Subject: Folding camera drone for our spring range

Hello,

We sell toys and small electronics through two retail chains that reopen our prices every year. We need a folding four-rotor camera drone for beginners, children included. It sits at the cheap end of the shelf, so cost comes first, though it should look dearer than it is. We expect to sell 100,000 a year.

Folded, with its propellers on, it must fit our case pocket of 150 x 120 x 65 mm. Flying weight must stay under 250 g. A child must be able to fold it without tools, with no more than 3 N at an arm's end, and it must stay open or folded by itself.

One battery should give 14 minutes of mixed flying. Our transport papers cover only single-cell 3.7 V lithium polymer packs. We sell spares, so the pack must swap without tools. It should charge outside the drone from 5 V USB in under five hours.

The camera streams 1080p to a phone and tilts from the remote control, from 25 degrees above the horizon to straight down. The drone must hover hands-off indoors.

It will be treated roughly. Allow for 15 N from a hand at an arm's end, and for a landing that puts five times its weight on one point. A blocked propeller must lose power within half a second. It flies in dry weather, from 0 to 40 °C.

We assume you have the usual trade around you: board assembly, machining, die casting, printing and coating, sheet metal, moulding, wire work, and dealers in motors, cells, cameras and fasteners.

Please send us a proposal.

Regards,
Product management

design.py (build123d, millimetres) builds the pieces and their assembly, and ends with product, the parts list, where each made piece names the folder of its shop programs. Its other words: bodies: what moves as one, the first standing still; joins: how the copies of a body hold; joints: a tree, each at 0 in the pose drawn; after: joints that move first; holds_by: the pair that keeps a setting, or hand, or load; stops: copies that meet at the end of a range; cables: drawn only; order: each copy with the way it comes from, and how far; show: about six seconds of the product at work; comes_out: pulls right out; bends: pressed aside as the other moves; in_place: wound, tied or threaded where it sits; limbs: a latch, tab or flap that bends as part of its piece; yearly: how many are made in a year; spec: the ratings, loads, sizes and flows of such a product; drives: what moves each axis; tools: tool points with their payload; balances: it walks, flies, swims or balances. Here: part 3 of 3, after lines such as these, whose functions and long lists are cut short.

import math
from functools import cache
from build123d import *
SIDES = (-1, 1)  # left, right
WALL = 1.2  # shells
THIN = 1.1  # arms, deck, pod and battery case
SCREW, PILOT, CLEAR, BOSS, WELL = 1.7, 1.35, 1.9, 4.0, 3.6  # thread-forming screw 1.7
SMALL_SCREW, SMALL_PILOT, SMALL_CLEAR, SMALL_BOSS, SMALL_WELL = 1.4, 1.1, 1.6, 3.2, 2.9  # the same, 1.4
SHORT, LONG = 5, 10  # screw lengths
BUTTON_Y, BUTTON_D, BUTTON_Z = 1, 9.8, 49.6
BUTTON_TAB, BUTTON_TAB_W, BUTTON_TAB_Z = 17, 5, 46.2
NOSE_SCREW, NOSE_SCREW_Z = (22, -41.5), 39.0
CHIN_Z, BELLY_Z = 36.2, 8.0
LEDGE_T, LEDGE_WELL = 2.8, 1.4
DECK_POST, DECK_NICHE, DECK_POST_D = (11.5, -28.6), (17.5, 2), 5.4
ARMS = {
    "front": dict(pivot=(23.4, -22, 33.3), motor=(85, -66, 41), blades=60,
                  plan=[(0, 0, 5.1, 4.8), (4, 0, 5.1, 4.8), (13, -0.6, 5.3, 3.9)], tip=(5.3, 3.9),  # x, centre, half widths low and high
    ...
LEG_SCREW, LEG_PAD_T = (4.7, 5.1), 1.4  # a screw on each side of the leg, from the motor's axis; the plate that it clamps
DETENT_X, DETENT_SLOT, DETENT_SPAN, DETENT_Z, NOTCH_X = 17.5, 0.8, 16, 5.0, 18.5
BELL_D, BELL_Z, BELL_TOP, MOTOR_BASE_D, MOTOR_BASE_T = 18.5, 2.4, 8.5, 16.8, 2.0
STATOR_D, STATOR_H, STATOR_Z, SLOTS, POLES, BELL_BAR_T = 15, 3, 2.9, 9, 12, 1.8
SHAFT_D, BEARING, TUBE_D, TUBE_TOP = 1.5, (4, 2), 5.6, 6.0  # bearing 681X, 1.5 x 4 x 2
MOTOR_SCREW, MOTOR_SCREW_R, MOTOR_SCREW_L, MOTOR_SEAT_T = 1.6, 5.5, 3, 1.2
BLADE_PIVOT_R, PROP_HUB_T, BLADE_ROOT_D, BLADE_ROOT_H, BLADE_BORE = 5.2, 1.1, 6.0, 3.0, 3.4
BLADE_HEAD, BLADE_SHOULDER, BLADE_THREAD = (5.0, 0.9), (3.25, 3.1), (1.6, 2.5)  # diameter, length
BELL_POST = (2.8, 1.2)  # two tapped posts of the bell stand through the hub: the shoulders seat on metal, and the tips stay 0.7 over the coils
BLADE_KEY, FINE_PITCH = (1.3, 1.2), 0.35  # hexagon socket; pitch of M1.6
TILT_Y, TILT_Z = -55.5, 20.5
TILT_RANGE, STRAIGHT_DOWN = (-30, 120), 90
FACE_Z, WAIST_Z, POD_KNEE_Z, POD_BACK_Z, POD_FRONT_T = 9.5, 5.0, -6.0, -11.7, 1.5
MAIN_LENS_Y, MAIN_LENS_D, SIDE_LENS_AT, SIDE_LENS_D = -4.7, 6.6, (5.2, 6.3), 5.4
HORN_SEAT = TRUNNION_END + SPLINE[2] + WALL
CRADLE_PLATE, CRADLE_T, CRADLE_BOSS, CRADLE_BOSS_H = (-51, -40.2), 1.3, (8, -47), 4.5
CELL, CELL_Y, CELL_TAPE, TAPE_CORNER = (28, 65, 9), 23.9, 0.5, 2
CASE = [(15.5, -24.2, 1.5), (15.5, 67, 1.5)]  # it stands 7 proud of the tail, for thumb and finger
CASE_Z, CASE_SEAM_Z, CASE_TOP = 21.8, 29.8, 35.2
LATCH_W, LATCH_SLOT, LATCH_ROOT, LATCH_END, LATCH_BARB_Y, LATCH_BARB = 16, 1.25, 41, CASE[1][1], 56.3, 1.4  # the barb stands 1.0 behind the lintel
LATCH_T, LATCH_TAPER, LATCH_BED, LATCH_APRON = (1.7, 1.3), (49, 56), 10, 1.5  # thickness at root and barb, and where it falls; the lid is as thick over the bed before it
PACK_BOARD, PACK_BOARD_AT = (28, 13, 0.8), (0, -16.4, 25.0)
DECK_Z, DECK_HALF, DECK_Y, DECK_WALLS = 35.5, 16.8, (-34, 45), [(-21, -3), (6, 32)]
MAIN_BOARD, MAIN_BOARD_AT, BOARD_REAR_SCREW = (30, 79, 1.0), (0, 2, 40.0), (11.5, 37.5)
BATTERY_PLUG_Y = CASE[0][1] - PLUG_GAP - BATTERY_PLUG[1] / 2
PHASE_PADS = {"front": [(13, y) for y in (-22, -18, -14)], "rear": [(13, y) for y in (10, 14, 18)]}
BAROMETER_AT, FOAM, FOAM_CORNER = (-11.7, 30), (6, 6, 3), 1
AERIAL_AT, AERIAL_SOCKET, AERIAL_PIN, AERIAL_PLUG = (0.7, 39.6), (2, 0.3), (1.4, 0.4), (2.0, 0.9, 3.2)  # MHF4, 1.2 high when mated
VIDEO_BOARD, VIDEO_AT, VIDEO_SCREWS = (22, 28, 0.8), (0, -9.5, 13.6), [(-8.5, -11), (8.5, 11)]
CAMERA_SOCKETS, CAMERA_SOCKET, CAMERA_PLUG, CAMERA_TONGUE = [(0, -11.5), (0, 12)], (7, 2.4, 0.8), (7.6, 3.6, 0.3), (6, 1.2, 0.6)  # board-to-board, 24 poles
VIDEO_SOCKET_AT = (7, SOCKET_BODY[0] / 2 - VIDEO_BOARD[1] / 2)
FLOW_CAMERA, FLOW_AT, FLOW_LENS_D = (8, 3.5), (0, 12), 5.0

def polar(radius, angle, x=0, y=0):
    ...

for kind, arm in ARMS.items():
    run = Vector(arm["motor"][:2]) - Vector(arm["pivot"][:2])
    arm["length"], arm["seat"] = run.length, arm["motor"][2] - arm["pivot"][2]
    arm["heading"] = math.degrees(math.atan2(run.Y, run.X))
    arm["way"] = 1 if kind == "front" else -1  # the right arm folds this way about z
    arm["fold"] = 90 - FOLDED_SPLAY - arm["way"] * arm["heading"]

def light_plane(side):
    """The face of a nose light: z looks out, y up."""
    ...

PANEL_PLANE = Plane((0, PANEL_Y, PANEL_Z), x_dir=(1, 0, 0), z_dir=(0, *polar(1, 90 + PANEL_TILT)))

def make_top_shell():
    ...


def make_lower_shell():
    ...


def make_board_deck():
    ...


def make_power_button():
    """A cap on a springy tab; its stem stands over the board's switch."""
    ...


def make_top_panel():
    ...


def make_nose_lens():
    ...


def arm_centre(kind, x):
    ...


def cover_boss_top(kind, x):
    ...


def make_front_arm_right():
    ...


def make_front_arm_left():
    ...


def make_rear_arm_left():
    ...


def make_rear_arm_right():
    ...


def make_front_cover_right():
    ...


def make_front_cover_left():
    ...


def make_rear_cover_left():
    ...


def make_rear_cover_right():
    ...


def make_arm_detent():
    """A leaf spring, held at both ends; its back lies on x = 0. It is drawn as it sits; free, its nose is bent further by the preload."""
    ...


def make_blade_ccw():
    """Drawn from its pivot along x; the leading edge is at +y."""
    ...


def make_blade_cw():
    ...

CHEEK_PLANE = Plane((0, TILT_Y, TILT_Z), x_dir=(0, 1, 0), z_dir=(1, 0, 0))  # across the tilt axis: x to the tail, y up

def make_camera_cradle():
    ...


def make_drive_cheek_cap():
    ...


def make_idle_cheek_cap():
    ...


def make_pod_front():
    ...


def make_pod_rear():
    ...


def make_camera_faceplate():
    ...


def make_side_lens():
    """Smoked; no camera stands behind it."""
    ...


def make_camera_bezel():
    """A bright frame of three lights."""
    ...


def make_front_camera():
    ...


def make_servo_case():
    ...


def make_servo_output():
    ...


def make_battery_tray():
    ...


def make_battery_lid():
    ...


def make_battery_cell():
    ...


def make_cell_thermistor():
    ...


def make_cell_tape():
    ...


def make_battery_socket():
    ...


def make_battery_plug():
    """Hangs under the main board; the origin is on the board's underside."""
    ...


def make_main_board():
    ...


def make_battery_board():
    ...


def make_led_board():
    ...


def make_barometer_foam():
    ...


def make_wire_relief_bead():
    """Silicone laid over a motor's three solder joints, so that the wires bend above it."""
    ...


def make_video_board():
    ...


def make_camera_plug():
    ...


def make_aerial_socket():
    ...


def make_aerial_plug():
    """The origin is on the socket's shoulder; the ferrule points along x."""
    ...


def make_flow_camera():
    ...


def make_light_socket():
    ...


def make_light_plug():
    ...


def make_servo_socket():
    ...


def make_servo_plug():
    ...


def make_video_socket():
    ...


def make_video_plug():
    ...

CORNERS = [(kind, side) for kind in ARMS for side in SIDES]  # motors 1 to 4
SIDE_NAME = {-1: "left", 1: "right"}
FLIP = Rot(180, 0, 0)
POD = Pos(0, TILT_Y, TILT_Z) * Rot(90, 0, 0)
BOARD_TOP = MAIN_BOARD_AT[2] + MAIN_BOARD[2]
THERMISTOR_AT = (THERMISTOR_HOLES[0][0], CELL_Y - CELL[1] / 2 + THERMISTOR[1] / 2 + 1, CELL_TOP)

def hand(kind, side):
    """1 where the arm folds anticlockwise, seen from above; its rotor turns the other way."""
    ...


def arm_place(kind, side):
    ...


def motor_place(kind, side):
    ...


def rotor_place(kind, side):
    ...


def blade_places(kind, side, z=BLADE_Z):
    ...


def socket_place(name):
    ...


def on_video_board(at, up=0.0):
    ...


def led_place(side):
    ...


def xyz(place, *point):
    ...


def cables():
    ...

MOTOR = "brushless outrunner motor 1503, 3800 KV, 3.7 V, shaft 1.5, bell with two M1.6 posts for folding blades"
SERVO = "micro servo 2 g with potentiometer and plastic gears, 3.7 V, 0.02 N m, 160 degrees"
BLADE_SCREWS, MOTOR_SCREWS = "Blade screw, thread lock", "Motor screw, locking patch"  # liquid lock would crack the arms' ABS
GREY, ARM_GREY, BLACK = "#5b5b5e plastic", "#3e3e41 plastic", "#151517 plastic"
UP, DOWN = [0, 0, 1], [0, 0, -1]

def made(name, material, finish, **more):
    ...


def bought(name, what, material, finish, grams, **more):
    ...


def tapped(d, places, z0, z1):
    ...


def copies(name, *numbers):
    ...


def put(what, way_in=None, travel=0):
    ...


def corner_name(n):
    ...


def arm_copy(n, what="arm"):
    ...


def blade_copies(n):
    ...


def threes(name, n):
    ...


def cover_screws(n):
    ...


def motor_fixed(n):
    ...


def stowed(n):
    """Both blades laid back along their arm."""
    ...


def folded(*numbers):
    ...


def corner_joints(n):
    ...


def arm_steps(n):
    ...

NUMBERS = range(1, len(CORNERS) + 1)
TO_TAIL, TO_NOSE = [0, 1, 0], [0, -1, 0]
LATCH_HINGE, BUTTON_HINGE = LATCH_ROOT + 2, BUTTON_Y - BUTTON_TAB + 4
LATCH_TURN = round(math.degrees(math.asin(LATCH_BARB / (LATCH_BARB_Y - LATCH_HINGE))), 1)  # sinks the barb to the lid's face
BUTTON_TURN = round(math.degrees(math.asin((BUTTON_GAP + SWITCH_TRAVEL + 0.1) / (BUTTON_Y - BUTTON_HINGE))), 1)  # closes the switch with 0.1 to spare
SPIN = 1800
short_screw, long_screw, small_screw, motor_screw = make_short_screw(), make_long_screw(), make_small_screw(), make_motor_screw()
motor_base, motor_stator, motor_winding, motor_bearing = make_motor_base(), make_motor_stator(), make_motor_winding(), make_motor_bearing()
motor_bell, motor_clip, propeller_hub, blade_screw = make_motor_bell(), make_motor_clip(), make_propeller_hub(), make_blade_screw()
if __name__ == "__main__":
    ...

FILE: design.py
    blade_ccw, blade_cw, arm_detent, nose_lens, led_board = make_blade_ccw(), make_blade_cw(), make_arm_detent(), make_nose_lens(), make_led_board()
    light_socket, light_plug, side_lens, camera_plug = make_light_socket(), make_light_plug(), make_side_lens(), make_camera_plug()
    wire_relief_bead, video_plug = make_wire_relief_bead(), make_video_plug()

    assembly = Compound(children=[
        Location() * make_lower_shell(),  # Lower shell-1
        Location() * make_top_shell(),  # Top shell-1
        Location() * make_board_deck(),  # Board deck-1
        Location() * make_power_button(),  # Power button-1
        PANEL_PLANE.location * make_top_panel(),  # Top panel-1
        *[light_plane(side).location * nose_lens for side in SIDES],  # Nose lens
        *[led_place(side) * led_board for side in SIDES],  # LED board
        arm_place("front", -1) * make_front_arm_left(),  # Front arm left-1
        arm_place("front", 1) * make_front_arm_right(),  # Front arm right-1
        arm_place("rear", -1) * make_rear_arm_left(),  # Rear arm left-1
        arm_place("rear", 1) * make_rear_arm_right(),  # Rear arm right-1
        arm_place("front", -1) * make_front_cover_left(),  # Front cover left-1
        arm_place("front", 1) * make_front_cover_right(),  # Front cover right-1
        arm_place("rear", -1) * make_rear_cover_left(),  # Rear cover left-1
        arm_place("rear", 1) * make_rear_cover_right(),  # Rear cover right-1
        *[Pos(side * (DETENT_X - DETENT_SLOT / 2), ARMS[kind]["pivot"][1], ARMS[kind]["pivot"][2] + DETENT_Z) * Rot(0, 0, 90 - 90 * side) * arm_detent for kind, side in CORNERS],  # Arm detent
        *[motor_place(*corner) * motor_base for corner in CORNERS],  # Motor base
        *[motor_place(*corner) * motor_stator for corner in CORNERS],  # Motor stator
        *[motor_place(*corner) * motor_winding for corner in CORNERS],  # Motor winding
        *[motor_place(*corner) * Pos(0, 0, z) * motor_bearing for corner in CORNERS for z in (0, TUBE_TOP - BEARING[1])],  # Motor bearing
        *[rotor_place(*corner) * motor_bell for corner in CORNERS],  # Motor bell
        *[rotor_place(*corner) * motor_clip for corner in CORNERS],  # Motor clip
        *[rotor_place(*corner) * Pos(0, 0, BELL_TOP) * propeller_hub for corner in CORNERS],  # Propeller hub
        *[place * blade_ccw for corner in CORNERS if hand(*corner) < 0 for place in blade_places(*corner)],  # Blade CCW
        *[place * blade_cw for corner in CORNERS if hand(*corner) > 0 for place in blade_places(*corner)],  # Blade CW
        *[place * blade_screw for corner in CORNERS for place in blade_places(*corner, BELL_TOP + BELL_POST[1])],  # Blade screw, thread lock
        Location() * make_camera_cradle(),  # Camera cradle-1
        Location() * make_drive_cheek_cap(),  # Drive cheek cap-1
        Location() * make_idle_cheek_cap(),  # Idle cheek cap-1
        POD * make_pod_front(),  # Pod front-1
        POD * make_pod_rear(),  # Pod rear-1
        POD * make_camera_faceplate(),  # Camera faceplate-1
        *[POD * Pos(side * SIDE_LENS_AT[0], SIDE_LENS_AT[1], FACE_Z - THIN) * side_lens for side in SIDES],  # Side lens
        POD * make_camera_bezel(),  # Camera bezel-1
        POD * make_front_camera(),  # Front camera-1
        POD * make_servo_case(),  # Servo case-1
        Location() * make_servo_output(),  # Servo output-1
        Location() * make_battery_tray(),  # Battery tray-1
        Location() * make_battery_lid(),  # Battery lid-1
        Pos(0, CELL_Y, CASE_Z + THIN) * make_cell_tape(),  # Cell tape-1
        Pos(0, CELL_Y, CASE_Z + THIN + CELL_TAPE) * make_battery_cell(),  # Battery cell-1
        Pos(THERMISTOR_AT) * make_cell_thermistor(),  # Cell thermistor-1
        Pos(PACK_BOARD_AT) * make_battery_board(),  # Battery board-1
        Pos(0, CASE[0][1], PACK_BOARD_AT[2] + PACK_BOARD[2]) * make_battery_socket(),  # Battery socket-1
        Pos(MAIN_BOARD_AT) * make_main_board(),  # Main board-1
        Pos(0, BATTERY_PLUG_Y, MAIN_BOARD_AT[2]) * make_battery_plug(),  # Battery plug-1
        Pos(*BAROMETER_AT, BOARD_TOP) * make_barometer_foam(),  # Barometer foam-1
        *[Pos(side * PHASE_PADS[kind][1][0], PHASE_PADS[kind][1][1], BOARD_TOP) * wire_relief_bead for kind, side in CORNERS],  # Wire relief bead
        *[socket_place(f"{SIDE_NAME[side]} light") * light_socket for side in SIDES],  # Light socket
        *[socket_place(f"{SIDE_NAME[side]} light") * light_plug for side in SIDES],  # Light plug
        socket_place("servo") * make_servo_socket(),  # Servo socket-1
        socket_place("servo") * make_servo_plug(),  # Servo plug-1
        socket_place("video") * make_video_socket(),  # Video socket-1
        *[place * video_plug for place in (socket_place("video"), on_video_board(VIDEO_SOCKET_AT))],  # Video plug
        *[on_video_board(at, CAMERA_SOCKET[2]) * camera_plug for at in CAMERA_SOCKETS],  # Camera plug
        Pos(*AERIAL_AT, BOARD_TOP) * make_aerial_socket(),  # Aerial socket-1
        Pos(*AERIAL_AT, BOARD_TOP + AERIAL_SOCKET[1]) * make_aerial_plug(),  # Aerial plug-1
        Pos(VIDEO_AT) * make_video_board(),  # Video board-1
        Pos(*FLOW_AT, BELLY_Z + WALL) * make_flow_camera(),  # Downward camera-1
        *[motor_place(*corner) * Pos(*polar(MOTOR_SCREW_R, angle), -MOTOR_SEAT_T) * FLIP * motor_screw for corner in CORNERS for angle in (0, 120, 240)],  # Motor screw, locking patch
        *[arm_place(kind, side) * Pos(x, hand(kind, side) * (arm_centre(kind, x) - 0.3), cover_boss_top(kind, x) - WALL) * FLIP * small_screw for kind, side in CORNERS for x in ARMS[kind]["screws"]],  # Small screw
        *[POD * Pos(side * SIDE_LENS_AT[0], SIDE_LENS_AT[1], -WALL) * FLIP * small_screw for side in SIDES],  # Small screw
        *[Pos(VIDEO_AT) * Pos(x, y, VIDEO_BOARD[2]) * small_screw for x, y in VIDEO_SCREWS],  # Small screw
        *[arm_place("front", side) * Pos(ARMS["front"]["length"] + LEG_SCREW[0], end * LEG_SCREW[1], ARMS["front"]["pod_floor"] + THIN - LEG_PAD_T) * FLIP * small_screw for side in SIDES for end in SIDES],  # Small screw
        *[Pos(side * DECK_NICHE[0], DECK_NICHE[1], DECK_Z + THIN) * small_screw for side in SIDES],  # Small screw
        CHEEK_PLANE.offset(HORN_SEAT).location * small_screw,  # Small screw-23
        *[Pos(side * CRADLE_BOSS[0], CRADLE_BOSS[1], CHIN_Z + CRADLE_BOSS_H + THIN) * short_screw for side in SIDES],  # Short screw
        *[Pos(side * BOARD_REAR_SCREW[0], BOARD_REAR_SCREW[1], BOARD_TOP) * short_screw for side in SIDES],  # Short screw
        *[Pos(side * NOSE_SCREW[0], NOSE_SCREW[1], NOSE_SCREW_Z - 1.2) * FLIP * short_screw for side in SIDES],  # Short screw
        *[arm_place(*corner) * Pos(0, 0, LEDGE_WELL - LEDGE_T) * FLIP * long_screw for corner in CORNERS],  # Long screw
        *[Pos(side * DECK_POST[0], DECK_POST[1], BOARD_TOP) * long_screw for side in SIDES],  # Long screw
    ])

product = {
    "name": "U2 Pro S folding camera quadcopter drone",
    "yearly": 100000,
    "pieces": {
        **made("Lower shell", "ABS", "#4a4a4d plastic"), **made("Top shell", "ABS", GREY), **made("Board deck", "ABS", GREY),
        **made("Power button", "ABS", GREY), **made("Top panel", "ABS", "#48484b plastic"),
        **made("Nose lens", "PC", "translucent white plastic"), **made("LED board", "FR4", "white"),
        **{name: piece for n in NUMBERS for what in ("arm", "cover") for name, piece in made(arm_copy(n, what)[:-2], "ABS", ARM_GREY).items()},
        **made("Arm detent", "stainless spring steel 301", "stainless steel", flexible=True),
        **made("Propeller hub", "PA6-GF30", BLACK), **made("Blade CCW", "PA6", "#404042 plastic"), **made("Blade CW", "PA6", "#404042 plastic"),
        **made(BLADE_SCREWS, "bolt steel 23MnB4", "nickel", threads=[{"male": True, "d": BLADE_THREAD[0], "pitch": FINE_PITCH, "from": [0, 0, 0], "to": [0, 0, -BLADE_THREAD[1]]}]),
        **made("Camera cradle", "ABS", BLACK), **made("Drive cheek cap", "ABS", BLACK), **made("Idle cheek cap", "ABS", BLACK),
        **made("Pod front", "ABS", "#333336 plastic"), **made("Pod rear", "ABS", "#333336 plastic"),
        **made("Camera faceplate", "ABS", "#17221f plastic"), **made("Side lens", "acrylic", "#323c3b plastic"), **made("Camera bezel", "ABS", "chrome"),
        **made("Battery tray", "ABS", ARM_GREY), **made("Battery lid", "ABS", ARM_GREY), **made("Battery board", "FR4", "green"),
        **made("Cell tape", "foam", "white foam"), **made("Main board", "FR4", "blue"), **made("Barometer foam", "foam", "black foam"),
        **bought("Motor base", MOTOR, "aluminium 6061-T6", "black anodised", 1.0, threads=tapped(MOTOR_SCREW, [polar(MOTOR_SCREW_R, a) for a in (0, 120, 240)], 0, MOTOR_BASE_T)),
        **bought("Motor stator", MOTOR, "electrical steel M270-35A", "steel", 1.6), **bought("Motor winding", MOTOR, "copper", "copper", 1.3),
        **bought("Motor bearing", MOTOR, "bearing steel 100Cr6", "steel", 0.12), **bought("Motor clip", MOTOR, "spring steel", "blackened steel", 0.01),
        **bought("Motor bell", MOTOR, "aluminium and steel, with magnets", "nickel", 3.4, threads=tapped(BLADE_THREAD[0], [(side * BLADE_PIVOT_R, 0) for side in SIDES], BELL_TOP + BELL_POST[1], BELL_TOP - BELL_BAR_T)),
        **bought("Servo case", SERVO, "ABS", "black plastic", 1.9), **bought("Servo output", SERVO, "acetal (POM)", "white plastic", 0.1),
        **bought("Front camera", "camera module 1080p, 8 x 8, on a flex 6 wide", "plastic and glass", "#56605f plastic", 0.8),
        **bought("Downward camera", "optical flow camera module, 8 x 8, with flat lead", "plastic and glass", "black plastic", 0.5),
        **bought("Video board", "Wi-Fi video transmitter module, 3.7 V 1.5 W, with aerial", "FR4", "green", 3.0),
        **bought("Battery cell", "lithium polymer pouch cell 902865, 3.7 V, 2.0 Ah, 15 C", "cell in aluminium foil", "aluminium", 36),
        **bought("Cell thermistor", "film thermistor NTC 10k, with leads", "polyimide", "amber plastic", 0.05),
        **bought("Camera plug", "board-to-board plug, 24 poles, on the camera's flex", "PA6 and plated brass", "black plastic", 0.05),
        **bought("Aerial socket", "MHF4 coaxial socket", "plated brass", "gold", 0.01), **bought("Aerial plug", "MHF4 plug on a 2.4 GHz coaxial aerial, 130 long", "plated brass", "gold", 0.02),
        **bought("Wire relief bead", "neutral-cure RTV silicone, from the tube", "silicone", "white silicone", 0.05),
        **bought("Battery socket", "2-pole blade battery socket, 20 A", "PA6 and plated brass", "black plastic", 0.7),
        **bought("Battery plug", "2-pole blade battery plug, right angle, 20 A", "PA6 and plated brass", "black plastic", 1.5),
        **{name: piece for what, poles in (("Light", 2), ("Servo", 3), ("Video", 4)) for end in ("socket", "plug")
           for name, piece in bought(f"{what} {end}", f"JST SH {end}, {poles} poles, 1 A", "PA6", "ivory plastic", 0.05).items()},
        MOTOR_SCREWS: {"bought": f"ISO7045 M{MOTOR_SCREW}x{MOTOR_SCREW_L}"}, "Small screw": {"bought": f"TAPPING {SMALL_SCREW}x{SHORT}"},
        "Short screw": {"bought": f"TAPPING {SCREW}x{SHORT}"}, "Long screw": {"bought": f"TAPPING {SCREW}x{LONG}"},
    },
    "bodies": {
        "frame": ["Lower shell-1"],
        **{f"{corner_name(n)} arm": [arm_copy(n), arm_copy(n, "cover"), *motor_fixed(n), *threes(MOTOR_SCREWS, n), *cover_screws(n)] for n in NUMBERS},
        **{f"{corner_name(n)} rotor": [f"Motor bell-{n}", f"Motor clip-{n}", f"Propeller hub-{n}", *copies(BLADE_SCREWS, 2 * n - 1, 2 * n)] for n in NUMBERS},
        **{f"{corner_name(n)} blade {letter}": [blade] for n in NUMBERS for letter, blade in zip("AB", blade_copies(n))},
        "camera pod": ["Pod front-1", "Pod rear-1", "Camera faceplate-1", *copies("Side lens", 1, 2), "Camera bezel-1", "Front camera-1", "Servo case-1", *copies("Small screw", 13, 14)],
        "battery": ["Battery tray-1", "Battery lid-1", "Cell tape-1", "Battery cell-1", "Cell thermistor-1", "Battery board-1", "Battery socket-1"],
    },
    "joins": [
        ["Power button-1", "Top shell-1", "glue"], ["Top panel-1", "Top shell-1", "glue"], *([board, "Lower shell-1", "glue"] for board in copies("LED board", 1, 2)),
        ["Downward camera-1", "Lower shell-1", "glue"], ["Drive cheek cap-1", "Camera cradle-1", "glue"], ["Idle cheek cap-1", "Camera cradle-1", "glue"],
        *([piece, "Pod front-1", "glue"] for piece in ("Camera faceplate-1", *copies("Side lens", 1, 2), "Camera bezel-1", "Front camera-1")),
        ["Battery lid-1", "Battery tray-1", "weld"],  # by ultrasound; the energy director melts away and is not drawn
        ["Cell tape-1", "Battery tray-1", "glue"], ["Battery cell-1", "Cell tape-1", "glue"], ["Cell thermistor-1", "Battery cell-1", "glue"],
        *([f"Propeller hub-{n}", f"Motor bell-{n}", "press"] for n in NUMBERS),
        *([f"Arm detent-{n}", "Board deck-1" if CORNERS[n - 1][0] == "front" else "Lower shell-1", "press"] for n in NUMBERS),
        ["Servo case-1", "Pod rear-1", "glue"], ["Servo output-1", "Drive cheek cap-1", "press"],
        ["Aerial socket-1", "Main board-1", "solder"], ["Aerial plug-1", "Aerial socket-1", "press"],
        *([plug, "Video board-1", "press"] for plug in ("Video plug-2", *copies("Camera plug", 1, 2))),
        ["Battery socket-1", "Battery board-1", "solder"], ["Battery plug-1", "Main board-1", "solder"],
        ["Barometer foam-1", "Main board-1", "glue"],
        *([bead, "Main board-1", "glue"] for bead in copies("Wire relief bead", *NUMBERS)),
        *(join for what, n in (("Light", 1), ("Light", 2), ("Servo", 1), ("Video", 1))
          for join in ([f"{what} socket-{n}", "Main board-1", "solder"], [f"{what} plug-{n}", f"{what} socket-{n}", "press"])),  # all plugs pull out by hand
    ],
    "joints": [
        *(joint for n in NUMBERS for joint in corner_joints(n)),
        {"name": "camera tilt", "type": "hinge", "on": "frame", "moves": "camera pod", "at": [0, TILT_Y, TILT_Z], "axis": [1, 0, 0], "range": list(TILT_RANGE)},
        {"name": "battery", "type": "slide", "on": "frame", "moves": "battery", "at": [0, CELL_Y, CASE_SEAM_Z], "axis": TO_TAIL, "range": [0, 85], "comes_out": True,
         "after": {"battery latch": LATCH_TURN}, "holds_by": ["battery latch", "Top shell-1"]},
    ],

    "limbs": [{"name": "battery latch", "of": "Battery lid-1", "box": [[-LATCH_W / 2 - 0.3, LATCH_HINGE, CASE_SEAM_Z + 1], [LATCH_W / 2 + 0.3, LATCH_END + 1, CASE_TOP + 2]],
               "at": [0, LATCH_HINGE, CASE_TOP - LATCH_T[0] / 2], "axis": [-1, 0, 0], "range": [0, LATCH_TURN]},
              {"name": "power button", "of": "Power button-1", "box": [[-BUTTON_D, BUTTON_HINGE, BOARD_TOP], [BUTTON_D, BUTTON_Y + BUTTON_D, BUTTON_Z + 1]],
               "at": [0, BUTTON_HINGE, BUTTON_TAB_Z + THIN / 2], "axis": [-1, 0, 0], "range": [0, BUTTON_TURN]}],
    "stops": [*({"joint": joint, "at": at, "between": [arm_copy(n), "Lower shell-1"]} for n in NUMBERS for joint, end in folded(n).items() for at in (0, end)),
              {"joint": "battery", "at": 0, "between": ["Battery tray-1", "Lower shell-1"]}],
    "bends": [[f"Arm detent-{n}", arm_copy(n)] for n in NUMBERS],
    "drives": [
        *({"joint": f"{corner_name(n)} rotor", "by": [f"Motor stator-{n}", f"Motor bell-{n}"], "rated": 0.006, "peak": 0.009, "speed": 60000, "brake": False} for n in NUMBERS),
        {"joint": "camera tilt", "by": ["Servo output-1", "Servo case-1"], "rated": 0.007, "peak": 0.02, "speed": 60, "brake": False},
    ],
    "tools": [{"on": "Front camera-1", "at": xyz(POD, 0, MAIN_LENS_Y, FACE_Z), "payload_kg": 0}],  # it carries only its camera
    "balances": True,  # it flies. Open, it stands on its legs and feet; folded, on its four feet
    "cables": cables(),
    "order": [
        *(arm_steps(n) for n in NUMBERS),
        {"group": "pod face", "steps": [put("Pod front-1"), put("Front camera-1", TO_TAIL, 15), put("Camera faceplate-1", TO_NOSE, 8), put(copies("Side lens", 1, 2), TO_NOSE, 8), put("Camera bezel-1", TO_NOSE, 8)]},
        {"group": "pod", "steps": [put("Pod rear-1"), put(["Servo case-1", "Servo output-1"], TO_NOSE, 18), put("@pod face", TO_NOSE, 12), put(copies("Small screw", 13, 14), TO_TAIL, 20)]},
        {"group": "camera", "steps": [put("Camera cradle-1"), put("@pod", TO_NOSE, 30), put("Drive cheek cap-1", [1, 0, 0], 12), put("Idle cheek cap-1", [-1, 0, 0], 12),
                                      put("Small screw-23", [1, 0, 0], 15)]},
        {"group": "video", "steps": [put("Video board-1"), put("Video plug-2", TO_NOSE, 8)]},
        {"group": "board", "steps": [put("Main board-1"), put([*copies("Light socket", 1, 2), "Servo socket-1", "Video socket-1", "Aerial socket-1", "Barometer foam-1"], UP, 8), put("Battery plug-1", DOWN, 8)]},
        {"group": "top", "steps": [put("Top shell-1"), put("Power button-1", DOWN, 40), put("Top panel-1", UP, 8)]},
        {"group": "pack board", "steps": [put("Battery board-1"), put("Battery socket-1", UP, 8)]},
        {"group": "pack", "steps": [put("Battery tray-1"), put("Cell tape-1", UP, 12), put("@pack board", UP, 12), put("Battery cell-1", UP, 12), put("Cell thermistor-1", UP, 12), put("Battery lid-1", UP, 12)]},
        put("Lower shell-1"), put("Downward camera-1", UP, 40), put("@video", UP, 40), put(copies("Small screw", 15, 16), UP, 40),
        put("@camera", DOWN, 45), put(copies("Short screw", 1, 2), UP, 12), put(copies("Camera plug", 1, 2), UP, 35),
        put(copies("Nose lens", 1, 2), UP, 12), put(copies("LED board", 1, 2), UP, 12),
        put("@rear left", UP, 45), put("@rear right", UP, 45), put(copies("Arm detent", 3, 4), UP, 30),
        put("Board deck-1", UP, 25), put(copies("Small screw", 21, 22), UP, 15),
        put("@front left", UP, 45), put("@front right", UP, 45), put(copies("Arm detent", 1, 2), UP, 12),
        put("@board", UP, 22), put([*copies("Short screw", 3, 4), *copies("Long screw", 5, 6)], UP, 15),
        {"put": copies("Wire relief bead", *NUMBERS), "in_place": "poured"},
        {"put": [*copies("Light plug", 1, 2), "Servo plug-1", "Video plug-1"], "path": [[0, -3.3, 0], [0, 0, 12]]}, put("Aerial plug-1", UP, 12),
        put("@top", UP, 35), put([*copies("Short screw", 5, 6), *copies("Long screw", 1, 2, 3, 4)], DOWN, 45),
        put(copies("Propeller hub", *NUMBERS), UP, 8), put([blade for n in NUMBERS for blade in blade_copies(n)], UP, 8), put(copies(BLADE_SCREWS, *range(1, 9)), UP, 12),
        put("@pack", TO_TAIL, 90),
    ],
    "show": [
        {"move": {joint: at for n in NUMBERS for joint, at in stowed(n).items()}, "seconds": 0.5},
        {"move": folded(3, 4), "seconds": 0.7}, {"move": folded(1, 2), "seconds": 0.7},
        {"move": dict.fromkeys(folded(1, 2), 0), "seconds": 0.7}, {"move": dict.fromkeys(folded(3, 4), 0), "seconds": 0.7},
        {"move": {joint: 0 for n in NUMBERS for joint in stowed(n)}, "light": True, "seconds": 0.5},
        {"move": {"camera tilt": STRAIGHT_DOWN, **{f"{corner_name(n)} rotor": -hand(*CORNERS[n - 1]) * SPIN for n in NUMBERS}}, "seconds": 1.5, "steady": True},
        {"move": {"camera tilt": 0, **{f"{corner_name(n)} rotor": -hand(*CORNERS[n - 1]) * 2 * SPIN for n in NUMBERS}}, "seconds": 1.5, "steady": True},
    ],
    "spec": {"grams": 175, "size": [None, 240, 55], "volts": 3.7, "watts": 24, "run_hours": 0.24, "rpm": 7100},
}
